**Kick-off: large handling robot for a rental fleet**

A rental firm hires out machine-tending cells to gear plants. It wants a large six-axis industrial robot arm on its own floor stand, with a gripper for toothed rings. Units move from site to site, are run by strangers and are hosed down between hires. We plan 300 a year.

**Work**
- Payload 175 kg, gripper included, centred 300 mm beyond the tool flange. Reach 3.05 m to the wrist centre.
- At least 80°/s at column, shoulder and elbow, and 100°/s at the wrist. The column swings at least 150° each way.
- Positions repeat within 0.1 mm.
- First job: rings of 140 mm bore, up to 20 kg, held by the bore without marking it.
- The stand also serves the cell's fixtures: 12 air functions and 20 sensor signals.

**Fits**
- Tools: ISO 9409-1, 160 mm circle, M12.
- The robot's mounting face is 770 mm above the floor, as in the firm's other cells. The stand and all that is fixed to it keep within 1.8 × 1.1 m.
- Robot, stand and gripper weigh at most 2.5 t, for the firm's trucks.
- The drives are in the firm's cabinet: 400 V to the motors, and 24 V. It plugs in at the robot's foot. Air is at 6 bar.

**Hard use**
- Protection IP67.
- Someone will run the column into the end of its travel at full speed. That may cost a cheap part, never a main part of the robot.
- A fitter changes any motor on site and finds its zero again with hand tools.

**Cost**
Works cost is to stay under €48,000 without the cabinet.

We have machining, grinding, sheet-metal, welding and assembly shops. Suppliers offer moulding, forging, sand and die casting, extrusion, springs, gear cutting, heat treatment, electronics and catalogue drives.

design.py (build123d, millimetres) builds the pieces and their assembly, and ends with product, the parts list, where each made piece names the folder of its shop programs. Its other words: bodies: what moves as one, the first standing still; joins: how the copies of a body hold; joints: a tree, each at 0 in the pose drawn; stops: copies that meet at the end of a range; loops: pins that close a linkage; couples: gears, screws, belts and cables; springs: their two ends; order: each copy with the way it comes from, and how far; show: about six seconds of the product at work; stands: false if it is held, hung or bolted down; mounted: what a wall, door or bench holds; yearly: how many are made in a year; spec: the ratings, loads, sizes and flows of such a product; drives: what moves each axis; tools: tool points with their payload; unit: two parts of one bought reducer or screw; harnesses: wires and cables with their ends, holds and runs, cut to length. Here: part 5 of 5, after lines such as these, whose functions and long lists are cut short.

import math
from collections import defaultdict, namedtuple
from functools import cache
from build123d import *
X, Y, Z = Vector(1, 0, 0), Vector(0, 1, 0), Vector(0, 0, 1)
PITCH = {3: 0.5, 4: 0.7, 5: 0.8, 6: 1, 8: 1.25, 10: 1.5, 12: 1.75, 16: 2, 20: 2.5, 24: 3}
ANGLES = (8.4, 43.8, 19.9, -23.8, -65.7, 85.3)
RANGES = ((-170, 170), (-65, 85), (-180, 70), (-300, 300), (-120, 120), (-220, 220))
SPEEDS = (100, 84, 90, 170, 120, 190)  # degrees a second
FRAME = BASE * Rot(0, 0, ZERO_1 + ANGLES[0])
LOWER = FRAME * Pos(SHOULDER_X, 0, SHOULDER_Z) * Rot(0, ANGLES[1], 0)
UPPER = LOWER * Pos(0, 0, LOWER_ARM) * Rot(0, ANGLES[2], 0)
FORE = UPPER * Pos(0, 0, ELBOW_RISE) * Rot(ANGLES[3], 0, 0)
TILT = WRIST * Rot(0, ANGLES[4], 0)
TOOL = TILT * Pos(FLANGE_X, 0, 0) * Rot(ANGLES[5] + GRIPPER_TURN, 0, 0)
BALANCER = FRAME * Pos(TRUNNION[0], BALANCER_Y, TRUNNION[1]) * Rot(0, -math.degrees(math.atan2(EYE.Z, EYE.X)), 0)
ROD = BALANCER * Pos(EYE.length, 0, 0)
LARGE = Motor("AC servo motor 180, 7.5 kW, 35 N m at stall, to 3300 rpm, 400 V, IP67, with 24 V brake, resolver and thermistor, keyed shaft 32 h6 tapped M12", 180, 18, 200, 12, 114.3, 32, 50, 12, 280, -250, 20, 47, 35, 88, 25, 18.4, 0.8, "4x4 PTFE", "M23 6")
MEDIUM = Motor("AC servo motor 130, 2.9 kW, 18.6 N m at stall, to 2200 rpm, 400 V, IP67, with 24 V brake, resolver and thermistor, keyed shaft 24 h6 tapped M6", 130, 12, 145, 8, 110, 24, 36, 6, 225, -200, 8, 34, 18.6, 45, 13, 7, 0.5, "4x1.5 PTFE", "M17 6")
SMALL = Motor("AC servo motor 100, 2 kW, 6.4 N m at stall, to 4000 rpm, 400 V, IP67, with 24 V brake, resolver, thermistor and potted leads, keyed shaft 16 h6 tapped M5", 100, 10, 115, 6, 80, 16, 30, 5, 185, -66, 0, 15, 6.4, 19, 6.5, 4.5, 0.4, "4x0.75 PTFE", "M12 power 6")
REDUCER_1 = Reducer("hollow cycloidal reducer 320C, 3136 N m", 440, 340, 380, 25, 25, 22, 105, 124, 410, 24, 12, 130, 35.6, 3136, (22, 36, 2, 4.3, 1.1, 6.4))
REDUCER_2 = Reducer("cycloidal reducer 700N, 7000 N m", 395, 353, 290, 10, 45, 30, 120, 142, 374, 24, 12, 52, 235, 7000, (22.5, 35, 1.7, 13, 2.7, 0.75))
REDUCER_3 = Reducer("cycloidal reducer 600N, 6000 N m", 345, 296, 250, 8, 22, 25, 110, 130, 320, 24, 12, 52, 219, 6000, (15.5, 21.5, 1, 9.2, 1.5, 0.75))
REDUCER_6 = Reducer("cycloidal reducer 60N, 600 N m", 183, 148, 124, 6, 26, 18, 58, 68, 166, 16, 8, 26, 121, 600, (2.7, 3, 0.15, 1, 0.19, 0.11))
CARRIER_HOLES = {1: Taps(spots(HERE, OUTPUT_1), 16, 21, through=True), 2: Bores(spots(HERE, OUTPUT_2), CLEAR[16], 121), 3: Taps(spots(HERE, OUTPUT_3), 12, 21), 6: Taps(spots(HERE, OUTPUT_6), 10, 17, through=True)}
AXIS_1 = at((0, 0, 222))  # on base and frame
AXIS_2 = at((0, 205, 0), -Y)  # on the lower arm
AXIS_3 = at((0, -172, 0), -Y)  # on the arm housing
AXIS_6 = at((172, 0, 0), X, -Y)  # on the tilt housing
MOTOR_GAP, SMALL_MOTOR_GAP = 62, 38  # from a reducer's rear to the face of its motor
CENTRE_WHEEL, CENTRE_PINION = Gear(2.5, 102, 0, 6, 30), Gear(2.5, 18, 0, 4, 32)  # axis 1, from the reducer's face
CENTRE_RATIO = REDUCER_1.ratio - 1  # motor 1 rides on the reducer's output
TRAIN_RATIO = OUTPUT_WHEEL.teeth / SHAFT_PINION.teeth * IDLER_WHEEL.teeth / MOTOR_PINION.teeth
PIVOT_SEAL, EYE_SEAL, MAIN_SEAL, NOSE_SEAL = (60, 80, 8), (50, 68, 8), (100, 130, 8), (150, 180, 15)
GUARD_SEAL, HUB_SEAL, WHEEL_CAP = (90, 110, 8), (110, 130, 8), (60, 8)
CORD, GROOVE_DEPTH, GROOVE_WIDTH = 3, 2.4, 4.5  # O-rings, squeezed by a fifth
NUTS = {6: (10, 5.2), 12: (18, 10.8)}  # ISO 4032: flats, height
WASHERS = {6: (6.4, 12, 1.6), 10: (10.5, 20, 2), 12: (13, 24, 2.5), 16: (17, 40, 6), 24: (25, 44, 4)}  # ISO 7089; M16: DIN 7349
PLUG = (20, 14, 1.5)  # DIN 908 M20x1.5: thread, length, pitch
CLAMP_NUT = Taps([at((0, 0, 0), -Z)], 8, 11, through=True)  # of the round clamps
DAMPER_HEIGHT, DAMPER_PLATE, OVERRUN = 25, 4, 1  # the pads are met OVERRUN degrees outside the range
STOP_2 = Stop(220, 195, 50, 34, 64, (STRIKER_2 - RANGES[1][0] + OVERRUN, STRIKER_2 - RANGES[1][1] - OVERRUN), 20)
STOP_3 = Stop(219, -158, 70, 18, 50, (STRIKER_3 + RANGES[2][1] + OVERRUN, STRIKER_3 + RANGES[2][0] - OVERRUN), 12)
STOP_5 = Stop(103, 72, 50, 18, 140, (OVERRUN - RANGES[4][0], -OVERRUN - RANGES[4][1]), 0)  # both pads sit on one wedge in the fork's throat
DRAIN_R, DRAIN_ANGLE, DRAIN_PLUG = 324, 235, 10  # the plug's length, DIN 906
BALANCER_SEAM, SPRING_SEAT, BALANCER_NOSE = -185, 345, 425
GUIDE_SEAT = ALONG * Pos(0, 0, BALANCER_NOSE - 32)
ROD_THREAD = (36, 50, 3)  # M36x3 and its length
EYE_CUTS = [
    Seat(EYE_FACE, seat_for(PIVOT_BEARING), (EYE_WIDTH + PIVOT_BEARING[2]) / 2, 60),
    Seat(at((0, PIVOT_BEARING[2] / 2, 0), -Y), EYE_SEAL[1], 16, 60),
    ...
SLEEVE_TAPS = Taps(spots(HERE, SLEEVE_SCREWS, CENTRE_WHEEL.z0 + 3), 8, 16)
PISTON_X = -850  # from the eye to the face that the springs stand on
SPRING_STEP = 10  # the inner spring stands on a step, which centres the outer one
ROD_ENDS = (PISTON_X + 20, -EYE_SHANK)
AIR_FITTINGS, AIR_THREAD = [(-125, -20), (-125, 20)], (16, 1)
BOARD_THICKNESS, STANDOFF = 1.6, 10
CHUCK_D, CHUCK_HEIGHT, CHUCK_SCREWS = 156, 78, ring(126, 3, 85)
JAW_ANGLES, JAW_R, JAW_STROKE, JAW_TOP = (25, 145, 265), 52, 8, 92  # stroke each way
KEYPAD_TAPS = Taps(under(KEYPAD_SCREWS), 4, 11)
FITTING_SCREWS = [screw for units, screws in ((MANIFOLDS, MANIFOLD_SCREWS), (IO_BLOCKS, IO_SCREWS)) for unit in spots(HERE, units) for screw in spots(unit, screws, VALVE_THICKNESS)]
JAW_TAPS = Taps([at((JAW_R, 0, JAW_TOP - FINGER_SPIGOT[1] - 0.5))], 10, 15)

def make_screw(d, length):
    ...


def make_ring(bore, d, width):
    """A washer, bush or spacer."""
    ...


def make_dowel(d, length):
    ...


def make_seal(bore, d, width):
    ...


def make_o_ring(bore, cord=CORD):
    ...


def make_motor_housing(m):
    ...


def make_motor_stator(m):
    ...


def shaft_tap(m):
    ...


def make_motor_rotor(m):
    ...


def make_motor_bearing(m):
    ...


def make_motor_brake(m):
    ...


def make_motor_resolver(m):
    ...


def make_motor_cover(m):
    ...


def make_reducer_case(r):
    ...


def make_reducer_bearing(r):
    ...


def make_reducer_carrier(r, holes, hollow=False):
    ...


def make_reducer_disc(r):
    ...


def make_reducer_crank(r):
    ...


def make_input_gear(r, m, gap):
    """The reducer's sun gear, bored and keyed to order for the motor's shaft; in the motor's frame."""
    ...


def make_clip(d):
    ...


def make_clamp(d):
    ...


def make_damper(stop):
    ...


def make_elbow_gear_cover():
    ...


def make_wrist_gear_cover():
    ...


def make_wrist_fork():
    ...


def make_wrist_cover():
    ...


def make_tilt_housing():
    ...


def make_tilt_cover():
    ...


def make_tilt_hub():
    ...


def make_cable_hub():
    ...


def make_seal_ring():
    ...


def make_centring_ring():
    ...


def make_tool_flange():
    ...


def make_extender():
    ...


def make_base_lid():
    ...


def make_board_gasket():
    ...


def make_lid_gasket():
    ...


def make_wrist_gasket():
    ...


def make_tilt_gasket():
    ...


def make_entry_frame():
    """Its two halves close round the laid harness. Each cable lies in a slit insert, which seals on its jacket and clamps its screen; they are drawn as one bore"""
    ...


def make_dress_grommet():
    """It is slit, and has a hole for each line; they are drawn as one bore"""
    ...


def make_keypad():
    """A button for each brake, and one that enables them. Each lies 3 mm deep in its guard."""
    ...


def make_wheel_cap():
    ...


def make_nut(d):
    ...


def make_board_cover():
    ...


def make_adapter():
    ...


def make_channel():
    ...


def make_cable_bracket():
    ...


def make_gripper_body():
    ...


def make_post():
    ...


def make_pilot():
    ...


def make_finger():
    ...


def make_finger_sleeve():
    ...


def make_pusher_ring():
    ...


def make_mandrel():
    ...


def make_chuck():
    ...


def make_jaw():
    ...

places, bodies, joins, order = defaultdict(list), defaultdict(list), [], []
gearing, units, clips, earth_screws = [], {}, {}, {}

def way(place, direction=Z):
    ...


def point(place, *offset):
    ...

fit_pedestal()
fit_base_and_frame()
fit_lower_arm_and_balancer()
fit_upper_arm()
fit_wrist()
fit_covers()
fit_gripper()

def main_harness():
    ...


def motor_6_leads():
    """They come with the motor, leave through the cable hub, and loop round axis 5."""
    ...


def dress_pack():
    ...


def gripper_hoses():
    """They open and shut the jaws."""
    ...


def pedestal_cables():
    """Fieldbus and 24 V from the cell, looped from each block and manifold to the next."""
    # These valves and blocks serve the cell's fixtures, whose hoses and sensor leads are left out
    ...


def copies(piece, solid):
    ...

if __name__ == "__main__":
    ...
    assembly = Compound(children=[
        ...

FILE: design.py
        *copies("O-ring 115", make_o_ring(115)),  # O-ring 115
        *copies("Dowel 6", make_dowel(6, 20)),  # Dowel 6
        *copies("Elbow gear cover", make_elbow_gear_cover()),  # Elbow gear cover
        *copies("Reducer 3 case", make_reducer_case(REDUCER_3)),  # Reducer 3 case
        *copies("Reducer 3 carrier", make_reducer_carrier(REDUCER_3, CARRIER_HOLES[3])),  # Reducer 3 carrier
        *copies("Reducer 3 bearing", make_reducer_bearing(REDUCER_3)),  # Reducer 3 bearing
        *copies("Reducer 3 disc", make_reducer_disc(REDUCER_3)),  # Reducer 3 disc
        *copies("Reducer 3 crank", make_reducer_crank(REDUCER_3)),  # Reducer 3 crank
        *copies("O-ring 291", make_o_ring(291)),  # O-ring 291
        *copies("Reducer 3 input gear", make_input_gear(REDUCER_3, LARGE, MOTOR_GAP)),  # Reducer 3 input gear
        *copies("Elbow damper", make_damper(STOP_3)),  # Elbow damper
        *copies("Cable bracket", make_cable_bracket()),  # Cable bracket
        *copies("Nut M6", make_nut(6)),  # Nut M6
        *copies("Centring ring", make_centring_ring()),  # Centring ring
        *copies("Extender", make_extender()),  # Extender
        *copies("Wrist fork", make_wrist_fork()),  # Wrist fork
        *copies("Wrist damper", make_damper(STOP_5)),  # Wrist damper
        *copies("Tilt housing", make_tilt_housing()),  # Tilt housing
        *copies("Reducer 6 case", make_reducer_case(REDUCER_6)),  # Reducer 6 case
        *copies("Reducer 6 carrier", make_reducer_carrier(REDUCER_6, CARRIER_HOLES[6])),  # Reducer 6 carrier
        *copies("Reducer 6 bearing", make_reducer_bearing(REDUCER_6)),  # Reducer 6 bearing
        *copies("Reducer 6 disc", make_reducer_disc(REDUCER_6)),  # Reducer 6 disc
        *copies("Reducer 6 crank", make_reducer_crank(REDUCER_6)),  # Reducer 6 crank
        *copies("O-ring 143", make_o_ring(143)),  # O-ring 143
        *copies("Small motor housing", make_motor_housing(SMALL)),  # Small motor housing
        *copies("Small motor stator", make_motor_stator(SMALL)),  # Small motor stator
        *copies("Small motor brake", make_motor_brake(SMALL)),  # Small motor brake
        *copies("Small motor resolver", make_motor_resolver(SMALL)),  # Small motor resolver
        *copies("Small motor cover", make_motor_cover(SMALL)),  # Small motor cover
        *copies("Small motor bearing", make_motor_bearing(SMALL)),  # Small motor bearing
        *copies("Small motor rotor", make_motor_rotor(SMALL)),  # Small motor rotor
        *copies("Reducer 6 input gear", make_input_gear(REDUCER_6, SMALL, SMALL_MOTOR_GAP)),  # Reducer 6 input gear
        *copies("Tilt cover", make_tilt_cover()),  # Tilt cover
        *copies("Tilt gasket", make_tilt_gasket()),  # Tilt gasket
        *copies("Main seal", make_seal(*MAIN_SEAL)),  # Main seal
        *copies("Tilt hub", make_tilt_hub()),  # Tilt hub
        *copies("Cable hub", make_cable_hub()),  # Cable hub
        *copies("Seal ring", make_seal_ring()),  # Seal ring
        *copies("Hub seal", make_seal(*HUB_SEAL)),  # Hub seal
        *copies("Wheel cap", make_wheel_cap()),  # Wheel cap
        *copies("Wrist gear cover", make_wrist_gear_cover()),  # Wrist gear cover
        *copies("Tool flange", make_tool_flange()),  # Tool flange
        *copies("Channel", make_channel()),  # Channel
        *copies("Wrist cover", make_wrist_cover()),  # Wrist cover
        *copies("Wrist gasket", make_wrist_gasket()),  # Wrist gasket
        *copies("Entry frame", make_entry_frame()),  # Entry frame
        *copies("Dress grommet", make_dress_grommet()),  # Dress grommet
        *copies("Board gasket", make_board_gasket()),  # Board gasket
        *copies("Board cover", make_board_cover()),  # Board cover
        *copies("Keypad", make_keypad()),  # Keypad
        *copies("Pilot", make_pilot()),  # Pilot
        *copies("Dowel 12", make_dowel(12, 30)),  # Dowel 12
        *copies("Adapter", make_adapter()),  # Adapter
        *copies("Gripper body", make_gripper_body()),  # Gripper body
        *copies("Post", make_post()),  # Post
        *copies("Mandrel", make_mandrel()),  # Mandrel
        *copies("Washer M12", make_ring(*WASHERS[12])),  # Washer M12
        *copies("Nut M12", make_nut(12)),  # Nut M12
        *copies("Pusher ring", make_pusher_ring()),  # Pusher ring
        *copies("Washer M10", make_ring(*WASHERS[10])),  # Washer M10
        *copies("Chuck", make_chuck()),  # Chuck
        *copies("Jaw", make_jaw()),  # Jaw
        *copies("Finger", make_finger()),  # Finger
        *copies("Finger sleeve", make_finger_sleeve()),  # Finger sleeve
        *copies("Base lid", make_base_lid()),  # Base lid
        *copies("Lid gasket", make_lid_gasket()),  # Lid gasket
        *copies("Screw M8x16", make_screw(8, 16)),  # Screw M8x16
        *copies("Screw M5x30", make_screw(5, 30)),  # Screw M5x30
        *copies("Screw M8x45", make_screw(8, 45)),  # Screw M8x45
        *copies("Clip 28", make_clip(28)),  # Clip 28
        *copies("Clip 10", make_clip(10)),  # Clip 10
        *copies("Screw M6x12", make_screw(6, 12)),  # Screw M6x12
        *copies("Clip 20", make_clip(20)),  # Clip 20
        *copies("Screw M4x8", make_screw(4, 8)),  # Screw M4x8
        *copies("Screw M12x45", make_screw(12, 45)),  # Screw M12x45
        *copies("Screw M8x25", make_screw(8, 25)),  # Screw M8x25
        *copies("Screw M16x75", make_screw(16, 75)),  # Screw M16x75
        *copies("Screw M4x20", make_screw(4, 20)),  # Screw M4x20
        *copies("Clip 14", make_clip(14)),  # Clip 14
        *copies("Screw M12x40", make_screw(12, 40)),  # Screw M12x40
        *copies("Screw M3x6", make_screw(3, 6)),  # Screw M3x6
        *copies("Screw M12x50", make_screw(12, 50)),  # Screw M12x50
        *copies("Screw M16x150", make_screw(16, 150)),  # Screw M16x150
        *copies("Screw M16x70", make_screw(16, 70)),  # Screw M16x70
        *copies("Screw M10x30", make_screw(10, 30)),  # Screw M10x30
        *copies("Screw M8x80", make_screw(8, 80)),  # Screw M8x80
        *copies("Screw M16x140", make_screw(16, 140)),  # Screw M16x140
        *copies("Screw M10x40", make_screw(10, 40)),  # Screw M10x40
        *copies("Screw M6x20", make_screw(6, 20)),  # Screw M6x20
        *copies("Screw M8x30", make_screw(8, 30)),  # Screw M8x30
        *copies("Screw M6x22", make_screw(6, 22)),  # Screw M6x22
        *copies("Screw M5x16", make_screw(5, 16)),  # Screw M5x16
        *copies("Screw M10x60", make_screw(10, 60)),  # Screw M10x60
        *copies("Screw M10x80", make_screw(10, 80)),  # Screw M10x80
        *copies("Screw M10x25", make_screw(10, 25)),  # Screw M10x25
        *copies("Clip 40", make_clip(40)),  # Clip 40
        *copies("Screw M6x25", make_screw(6, 25)),  # Screw M6x25
        *copies("Screw M4x12", make_screw(4, 12)),  # Screw M4x12
        *copies("Screw M12x100", make_screw(12, 100)),  # Screw M12x100
        *copies("Screw M5x8", make_screw(5, 8)),  # Screw M5x8
        *copies("Screw M5x25", make_screw(5, 25)),  # Screw M5x25
        *copies("Screw M6x75", make_screw(6, 75)),  # Screw M6x75
        *copies("Screw M8x40", make_screw(8, 40)),  # Screw M8x40
        *copies("Screw M16x130", make_screw(16, 130)),  # Screw M16x130
        *copies("Clamp 28", make_clamp(28)),  # Clamp 28
        *copies("Clamp 20", make_clamp(20)),  # Clamp 20
    ])


WHITE, CREAM, STEEL, BLACK = "#dde0d5 paint", "#dccb9a paint", "ground steel", "blackened steel"
IRON, ALLOY, MILD, GEAR_STEEL, SHAFT_STEEL, LIGHT = "ductile iron", "aluminium A356", "mild steel S235", "case-hardening steel 16MnCr5", "alloy steel 42CrMo4", "aluminium 6061-T6"
MADE = [
    (IRON, WHITE, ["Base", "Frame", "Gearbox cover", "Lower arm", "Balancer housing", "Rod eye", "Arm housing", "Forearm tube", "Extender", "Wrist fork", "Tilt housing"]),
    (ALLOY, WHITE, ["Balancer cap", "Elbow gear cover", "Wrist gear cover", "Wrist cover", "Tilt cover"]),
    (GEAR_STEEL, STEEL, ["Centre wheel", "Centre pinion", "Output wheel", "Pinion shaft", "Idler wheel", "Motor pinion"]),
    (SHAFT_STEEL, STEEL, ["Pivot shaft", "Eye shaft", "Piston rod", "Tilt hub", "Cable hub"]),
    (SHAFT_STEEL, BLACK, ["Tool flange"]),
    ("steel C45", STEEL, ["Pivot spacer", "Eye cover", "Piston", "Cable sleeve", "Centring ring", "Pilot", "Seal tube", "Rod guide", "Eccentric ring"]),
    (SHAFT_STEEL, "zinc steel", ["Stop pin"]),
    ("spring steel", BLACK, ["Outer spring", "Inner spring"]),
    ("steel DC01", WHITE, ["Base lid", "Connector plate", "Board cover", "Channel", "Cable bracket"]),
    (MILD, CREAM, ["Foot", "Leg", "Front beam", "Corner beam", "Side beam", "Rear beam", "Gusset", "Knee strip", "Top plate", "Plate spacer", "Plate lug"]),
    ("stainless steel 304", "stainless steel", ["Valve plate"]),
    (LIGHT, "aluminium", ["Adapter", "Gripper body", "Post", "Seal ring"]),
    ("acetal (POM)", "black plastic", ["Guard tube", "Mandrel", "Pusher ring"]),
    ("acetal (POM)", "#e6e2b4 plastic", ["Finger sleeve"]),
    ("FR4", "green plastic", ["Measurement board", "Brake board"]),
    ("rubber EPDM", "black rubber", ["Board gasket", "Lid gasket", "Connector gasket", "Wrist gasket", "Tilt gasket"]),
    ("steel C45", "zinc steel", ["Finger"]),
    (LIGHT, WHITE, ["Pivot cover"]),
]


def thread(d, pitch, start, end, male=False):
    return {"male": male, "d": d, "pitch": pitch, "from": start, "to": end}


def threads(taps):
    return [thread(taps.d, taps.pitch or PITCH[taps.d], point(place), point(place, 0, 0, -taps.depth)) for place in taps.places]


def bought(name, finish, kg, material="steel", **more):
    return {"bought": name, "finish": finish, "material": material, "grams": round(1000 * kg, 1), **more}


pieces = {name: {"folder": name.lower().replace(" ", "_"), "material": material, "finish": finish} for material, finish, names in MADE for name in names}
pieces |= {name: {"bought": name.replace("Screw", "ISO4762"), "finish": "zinc steel"} for name in places if name.startswith("Screw")}
pieces |= {name: {"bought": f"ORING {name[7:]}x{CORD}"} for name in places if name.startswith("O-ring")}
pieces |= {f"Nut M{d}": {"bought": f"ISO4032 M{d}"} for d in NUTS}
pieces |= {f"Washer M{d}": {"bought": f"ISO7089 M{d}"} for d in WASHERS}
pieces |= {name: {"bought": name.replace("Bolt", "ISO4017"), "finish": BLACK} for name in places if name.startswith("Bolt")}
pieces |= {name: bought(f"P-clip {name[5:]} mm, band 20 wide, rubber-lined steel, M6", "zinc steel", 0.03) for name in places if name.startswith("Clip")}
pieces |= {name: bought(f"two-piece pipe clamp {name[6:]} mm, rubber-lined steel, with M8 nut", "zinc steel", 0.05, threads=threads(CLAMP_NUT)) for name in places if name.startswith("Clamp")}
for size, m in (("Large", LARGE), ("Medium", MEDIUM), ("Small", SMALL)):
    for part, finish, share in (("housing", WHITE, 0.2), ("stator", "copper", 0.38), ("rotor", STEEL, 0.22), ("bearing", STEEL, 0.01), ("brake", BLACK, 0.13), ("resolver", "brass", 0.01), ("cover", WHITE, 0.04)):
        pieces[f"{size} motor {part}"] = bought(m.name, finish, share * m.kg)
    pieces[f"{size} motor rotor"]["threads"] = threads(shaft_tap(m))
for axis, r in ((1, REDUCER_1), (2, REDUCER_2), (3, REDUCER_3), (6, REDUCER_6)):
    for part, kg in zip(("case", "carrier", "bearing", "disc", "crank", "sleeve" if axis == 1 else "input gear"), r.kg):
        pieces[f"Reducer {axis} {part}"] = bought(f"{r.name}, {r.ratio} to 1", WHITE if part in ("case", "carrier") else STEEL, kg)
for kind, name, kg in (("Pivot", "spherical roller bearing 22210 C3, 50 x 90 x 23", 0.6), ("Main", "taper roller bearing 32920, 100 x 140 x 25", 1.15),
                       ("Nose", "taper roller bearing 32926, 130 x 180 x 32", 2.4), ("Idler", "cylindrical roller bearing NJ205, 25 x 52 x 15", 0.14),
                       ("Pinion", "cylindrical roller bearing NJ202, 15 x 35 x 11", 0.05), ("Centre", "deep groove ball bearing 61828, 140 x 175 x 18", 0.85)):
    pieces[f"{kind} bearing outer ring"], pieces[f"{kind} bearing inner ring"] = (bought(name, STEEL, share * kg, "bearing steel 100Cr6") for share in (0.35, 0.65))
for kind, (bore, d, width) in (("Pivot", PIVOT_SEAL), ("Eye", EYE_SEAL), ("Main", MAIN_SEAL), ("Nose", NOSE_SEAL), ("Guard", GUARD_SEAL), ("Hub", HUB_SEAL)):
    pieces[f"{kind} seal"] = bought(f"shaft seal {bore} x {d} x {width}, NBR, with dust lip", "black rubber", d * width / 20000, "rubber NBR")
CHUCK_NAME = "three-jaw gripper 160 with pneumatic cylinder and built-in piloted check valves, 16 mm a jaw, 3000 N at 6 bar"
pieces |= {
    "Guide pin": bought("locating pin DIN 6321 B 20 g6, hardened", STEEL, 0.054),
    "Diamond pin": bought("diamond locating pin DIN 6321 C 20 g6, hardened", STEEL, 0.04),
    **{f"Dowel 10x{length}": bought(f"hardened dowel pin 10 m6 x {length}, steel, ISO 8734", STEEL, 0.0006 * length) for length in (24, 40, 80)},
    "Reducer 1 sleeve bearing": bought(pieces["Reducer 1 sleeve"]["bought"], STEEL, 0.9),
    "Rod wiper": bought("rod wiper seal 50 x 60 x 7, NBR in a steel case", "black rubber", 0.02, "rubber NBR"),
    "Dowel 6": {"bought": "ISO2338 6x20"},
    "Dowel 12": {"bought": "ISO2338 12x30"},
    "Earth lock washer": bought("serrated lock washer DIN 6798 A 6.4, for the earth terminal", "zinc steel", 0.0004),
    "Shim": bought("shim ring DIN 988 100 x 120 x 0.5", STEEL, 0.014),
    "Levelling shim": bought("laminated shim 17 x 40 x 3, stainless, peeled to suit", "stainless steel", 0.016, "stainless steel 304"),
    "Washer M16": bought("heavy washer DIN 7349 17 x 40 x 6, hardened", "zinc steel", 0.048),
    "Wheel cap": bought("sealing cap 60 x 8, NBR on steel", "black rubber", 0.03, "rubber NBR"),

    "Entry frame": bought("split EMC cable entry frame for 16 cables with plugs, with gasket, slit sealing inserts and screen clamps, IP67", "#5d6a73 plastic", 0.12, "PA6-GF30"),
    "Dress grommet": bought("slit grommet for a 40 mm hole, for two 10 mm hoses and a cable", "black rubber", 0.03, "rubber NBR"),
    "Keypad": bought("unit of seven guarded push buttons, normally open, 24 V, IP67, with gasket and Micro-Fit header", "#5d6a73 plastic", 0.13, "PBT-GF30", threads=threads(KEYPAD_TAPS)),
    "Oil plug": bought("screw plug DIN908 M20x1.5, with sealing ring", "zinc steel", 0.042, threads=[thread(PLUG[0], PLUG[2], [0, 0, 0], [0, 0, -PLUG[1]], True)]),
    "Drain plug": bought("taper plug DIN906 M20x1.5, with thread sealant", "zinc steel", 0.019, threads=[thread(PLUG[0], PLUG[2], [0, 0, 0], [0, 0, -DRAIN_PLUG], True)]),
    "Standoff": bought("male-female hexagon standoff M3 x 10 + 6, brass", "brass", 0.002, "brass", threads=[thread(3, 0.5, [0, 0, 0], [0, 0, -6], True), thread(3, 0.5, [0, 0, STANDOFF], [0, 0, STANDOFF - 6])]),
    "Rod bush": bought("wrapped bush 50 x 55 x 40, steel with bronze and PTFE", "bronze", 0.13),
    "End cap": bought("sealing cap 90 x 8, NBR on steel", WHITE, 0.06, "rubber NBR"),
    **{name: bought(f"rectangular stop buffer {stop.length} x {stop.width} x {DAMPER_HEIGHT}, polyurethane on a steel plate, for two M6 screws", "black rubber", 0.09)
       for name, stop in (("Damper", STOP_2), ("Elbow damper", STOP_3), ("Wrist damper", STOP_5))},
    "Anchor": bought("bonded anchor M20 with nut and washer", "zinc steel", 0.3),
    "Manifold": bought("valve manifold, 8 stations, 24 V 6 W, with fieldbus node", "#e4e2da plastic", 1.1, "aluminium"),
    "IO block": bought("I/O block, 4 ports M12, IP67, 24 V", "#5d6a73 plastic", 0.2, "PBT-GF30"),
    "Power socket": bought("heavy-duty modular bulkhead socket 24B, 40 pins, 500 V, 40 A for motors 1 to 3 and 16 A for the rest, IP67 with its back potted", "aluminium", 0.4, "aluminium"),
    "Round socket": bought("M23 flange socket, 12 pins, IP67 with its back potted", "nickel", 0.06, "brass"),
    "Air fitting": bought("push-in bulkhead union for 10 mm hose, M16x1", "nickel", 0.04, "brass", threads=[thread(*AIR_THREAD, [0, 0, 0], [0, 0, -17], True)]),
    "Chuck": bought(CHUCK_NAME, "#9c9a8c paint", 4.7, "aluminium"),
    "Jaw": bought(CHUCK_NAME, STEEL, 0.3, threads=threads(JAW_TAPS)),
}
for name, taps in (("Reducer 1 carrier", CARRIER_HOLES[1]), ("Reducer 3 carrier", CARRIER_HOLES[3]), ("Reducer 6 carrier", CARRIER_HOLES[6]), ("Reducer 1 sleeve", SLEEVE_TAPS), ("Rod eye", EYE_CUTS[3])):
    pieces[name]["threads"] = threads(taps)
pieces["Piston"]["threads"] = [thread(ROD_THREAD[0], ROD_THREAD[2], [0, 0, 20], [0, 0, -30])]
pieces["Piston rod"]["threads"] = [thread(ROD_THREAD[0], ROD_THREAD[2], [0, 0, end + side * ROD_THREAD[1]], [0, 0, end], True) for end, side in zip(ROD_ENDS, (-1, 1))]

LINKS = ["base", "frame", "lower arm", "arm housing", "forearm", "tilt", "tool"]
AXES = [(FRAME * AXIS_1, way(FRAME)), (LOWER * AXIS_2, way(LOWER, Y)), (UPPER * AXIS_3, way(UPPER, Y)), (FORE, way(FORE, X)), (TILT, way(TILT, Y)), (TILT * AXIS_6, way(TOOL, X))]
RATIOS = (CENTRE_RATIO * CENTRE_WHEEL.teeth / CENTRE_PINION.teeth, REDUCER_2.ratio, REDUCER_3.ratio, TRAIN_RATIO, TRAIN_RATIO, REDUCER_6.ratio)
EFFICIENCIES = (0.8, 0.85, 0.85, 0.95, 0.95, 0.85)
GEAR_RATINGS = (REDUCER_1.rated, REDUCER_2.rated, REDUCER_3.rated, 1200, 1200, REDUCER_6.rated)  # N m
OVERLOADS = (2.5, 2.5, 2.5, 2, 2, 2.5)  # what the gears bear while speeding up, as a multiple of that


def drive(k):
    unit = units[f"motor {k + 1}"]
    gain = RATIOS[k] * EFFICIENCIES[k]
    return {"joint": f"axis {k + 1}", "by": [unit["stator"], unit["rotor"]], "speed": SPEEDS[k], "brake": True,
            "rated": round(min(unit["motor"].torque * gain, GEAR_RATINGS[k])), "peak": round(min(unit["motor"].peak * gain, OVERLOADS[k] * GEAR_RATINGS[k]))}


def pose(angles, jaws, seconds):
    move = {f"axis {k + 1}": round(angle - ANGLES[k], 1) for k, angle in enumerate(angles)}
    return {"move": move | {f"jaw {k}": jaws for k in (1, 2, 3)}, "seconds": seconds}


product = {
    "name": "Six-axis handling robot, 175 kg, 3.05 m",
    "yearly": 300,
    "pieces": pieces,
    "bodies": dict(bodies),
    # Screws are class 12.9 (the base's bolts 8.8) and go in with sealing thread locker; flange sealant shuts the metal joints of the oil rooms. Neither is listed
    "joins": joins,
    "joints": [
        *({"name": f"axis {k + 1}", "type": "hinge", "on": LINKS[k], "moves": LINKS[k + 1], "at": point(place), "axis": axis, "range": [round(end - ANGLES[k], 1) for end in RANGES[k]]} for k, (place, axis) in enumerate(AXES)),
        *({"name": name, "type": "hinge", "on": body, "moves": name, "at": point(place), "axis": AXES[axis - 1][1]} for name, body, place, axis, *_ in gearing),
        {"name": "balancer swing", "type": "hinge", "on": "frame", "moves": "balancer", "at": point(BALANCER), "axis": way(BALANCER, Y), "range": [-3, 21]},
        {"name": "balancer stroke", "type": "slide", "on": "balancer", "moves": "rod", "at": point(BALANCER * GUIDE_SEAT), "axis": way(BALANCER, X), "range": [-50, 93]},
        *({"name": f"jaw {k}", "type": "slide", "on": "tool", "moves": f"jaw {k}", "at": point(jaw, JAW_R, 0, CHUCK_HEIGHT - 10), "axis": way(jaw, X), "range": [-JAW_STROKE, JAW_STROKE]} for k, jaw in enumerate(places["Jaw"], 1)),
    ],
    "loops": [{"between": ["rod", "lower arm"], "at": point(ROD), "axis": way(ROD, Y)}],
    "couples": [{"follows": name, "drive": driver, "ratio": ratio, "between": [follower, wheel], **({"unit": True} if unit else {})} for name, _, _, _, driver, ratio, follower, wheel, unit in gearing],
    "stops": [{"joint": f"jaw {k}", "at": end, "between": [f"Jaw-{k}", "Chuck-1"]} for k in (1, 2, 3) for end in (-JAW_STROKE, JAW_STROKE)],
    # The two springs are wound to opposite hands and have ground ends
    "springs": [{"copy": f"{kind} spring-1", "from": ["rod", point(ROD, PISTON_X + rise, 0, 0)], "to": ["balancer", point(BALANCER, SPRING_SEAT, 0, 0)]}
                for kind, rise in (("Outer", 0), ("Inner", SPRING_STEP))],
    "drives": [*map(drive, range(6)), *({"joint": f"jaw {k}", "by": ["Chuck-1", f"Jaw-{k}"], "rated": 1000, "peak": 1000, "speed": 40} for k in (1, 2, 3))],
    "tools": [{"on": "Tool flange-1", "at": point(TOOL), "payload_kg": 175}],  # the gripper is part of it
    "order": order,
    "harnesses": [main_harness(), motor_6_leads(), dress_pack(), *gripper_hoses(), *pedestal_cables()],
    "show": [
        pose((-10, 30, 15, 0, -45, 165), -JAW_STROKE, 1), pose((-10, 52, 22, 0, -74, 165), -JAW_STROKE, 0.6), pose((-10, 52, 22, 0, -74, 165), JAW_STROKE, 0.4),
        pose((30, 0, 0, 40, -30, 70), JAW_STROKE, 1), pose((100, 25, -15, 90, 45, -60), JAW_STROKE, 1.2), pose((100, 25, -15, 90, 45, -60), -JAW_STROKE, 0.4), pose(ANGLES, 0, 1.6),
    ],
    "stands": False,
    "mounted": [f"{piece}-{k + 1}" for piece in ("Foot", "Anchor") for k in range(len(places[piece]))],
    # IP67 holds for gearboxes, bearings, motors, plugs and the boards' recess; the cable ways through base, arms and wrist are drained, and hold only such sealed parts
    "spec": {"grams": 1275000 + 710000 + 20000, "ip": 67, "mates": [["Tool flange-1", "PCD 160"]]},
}
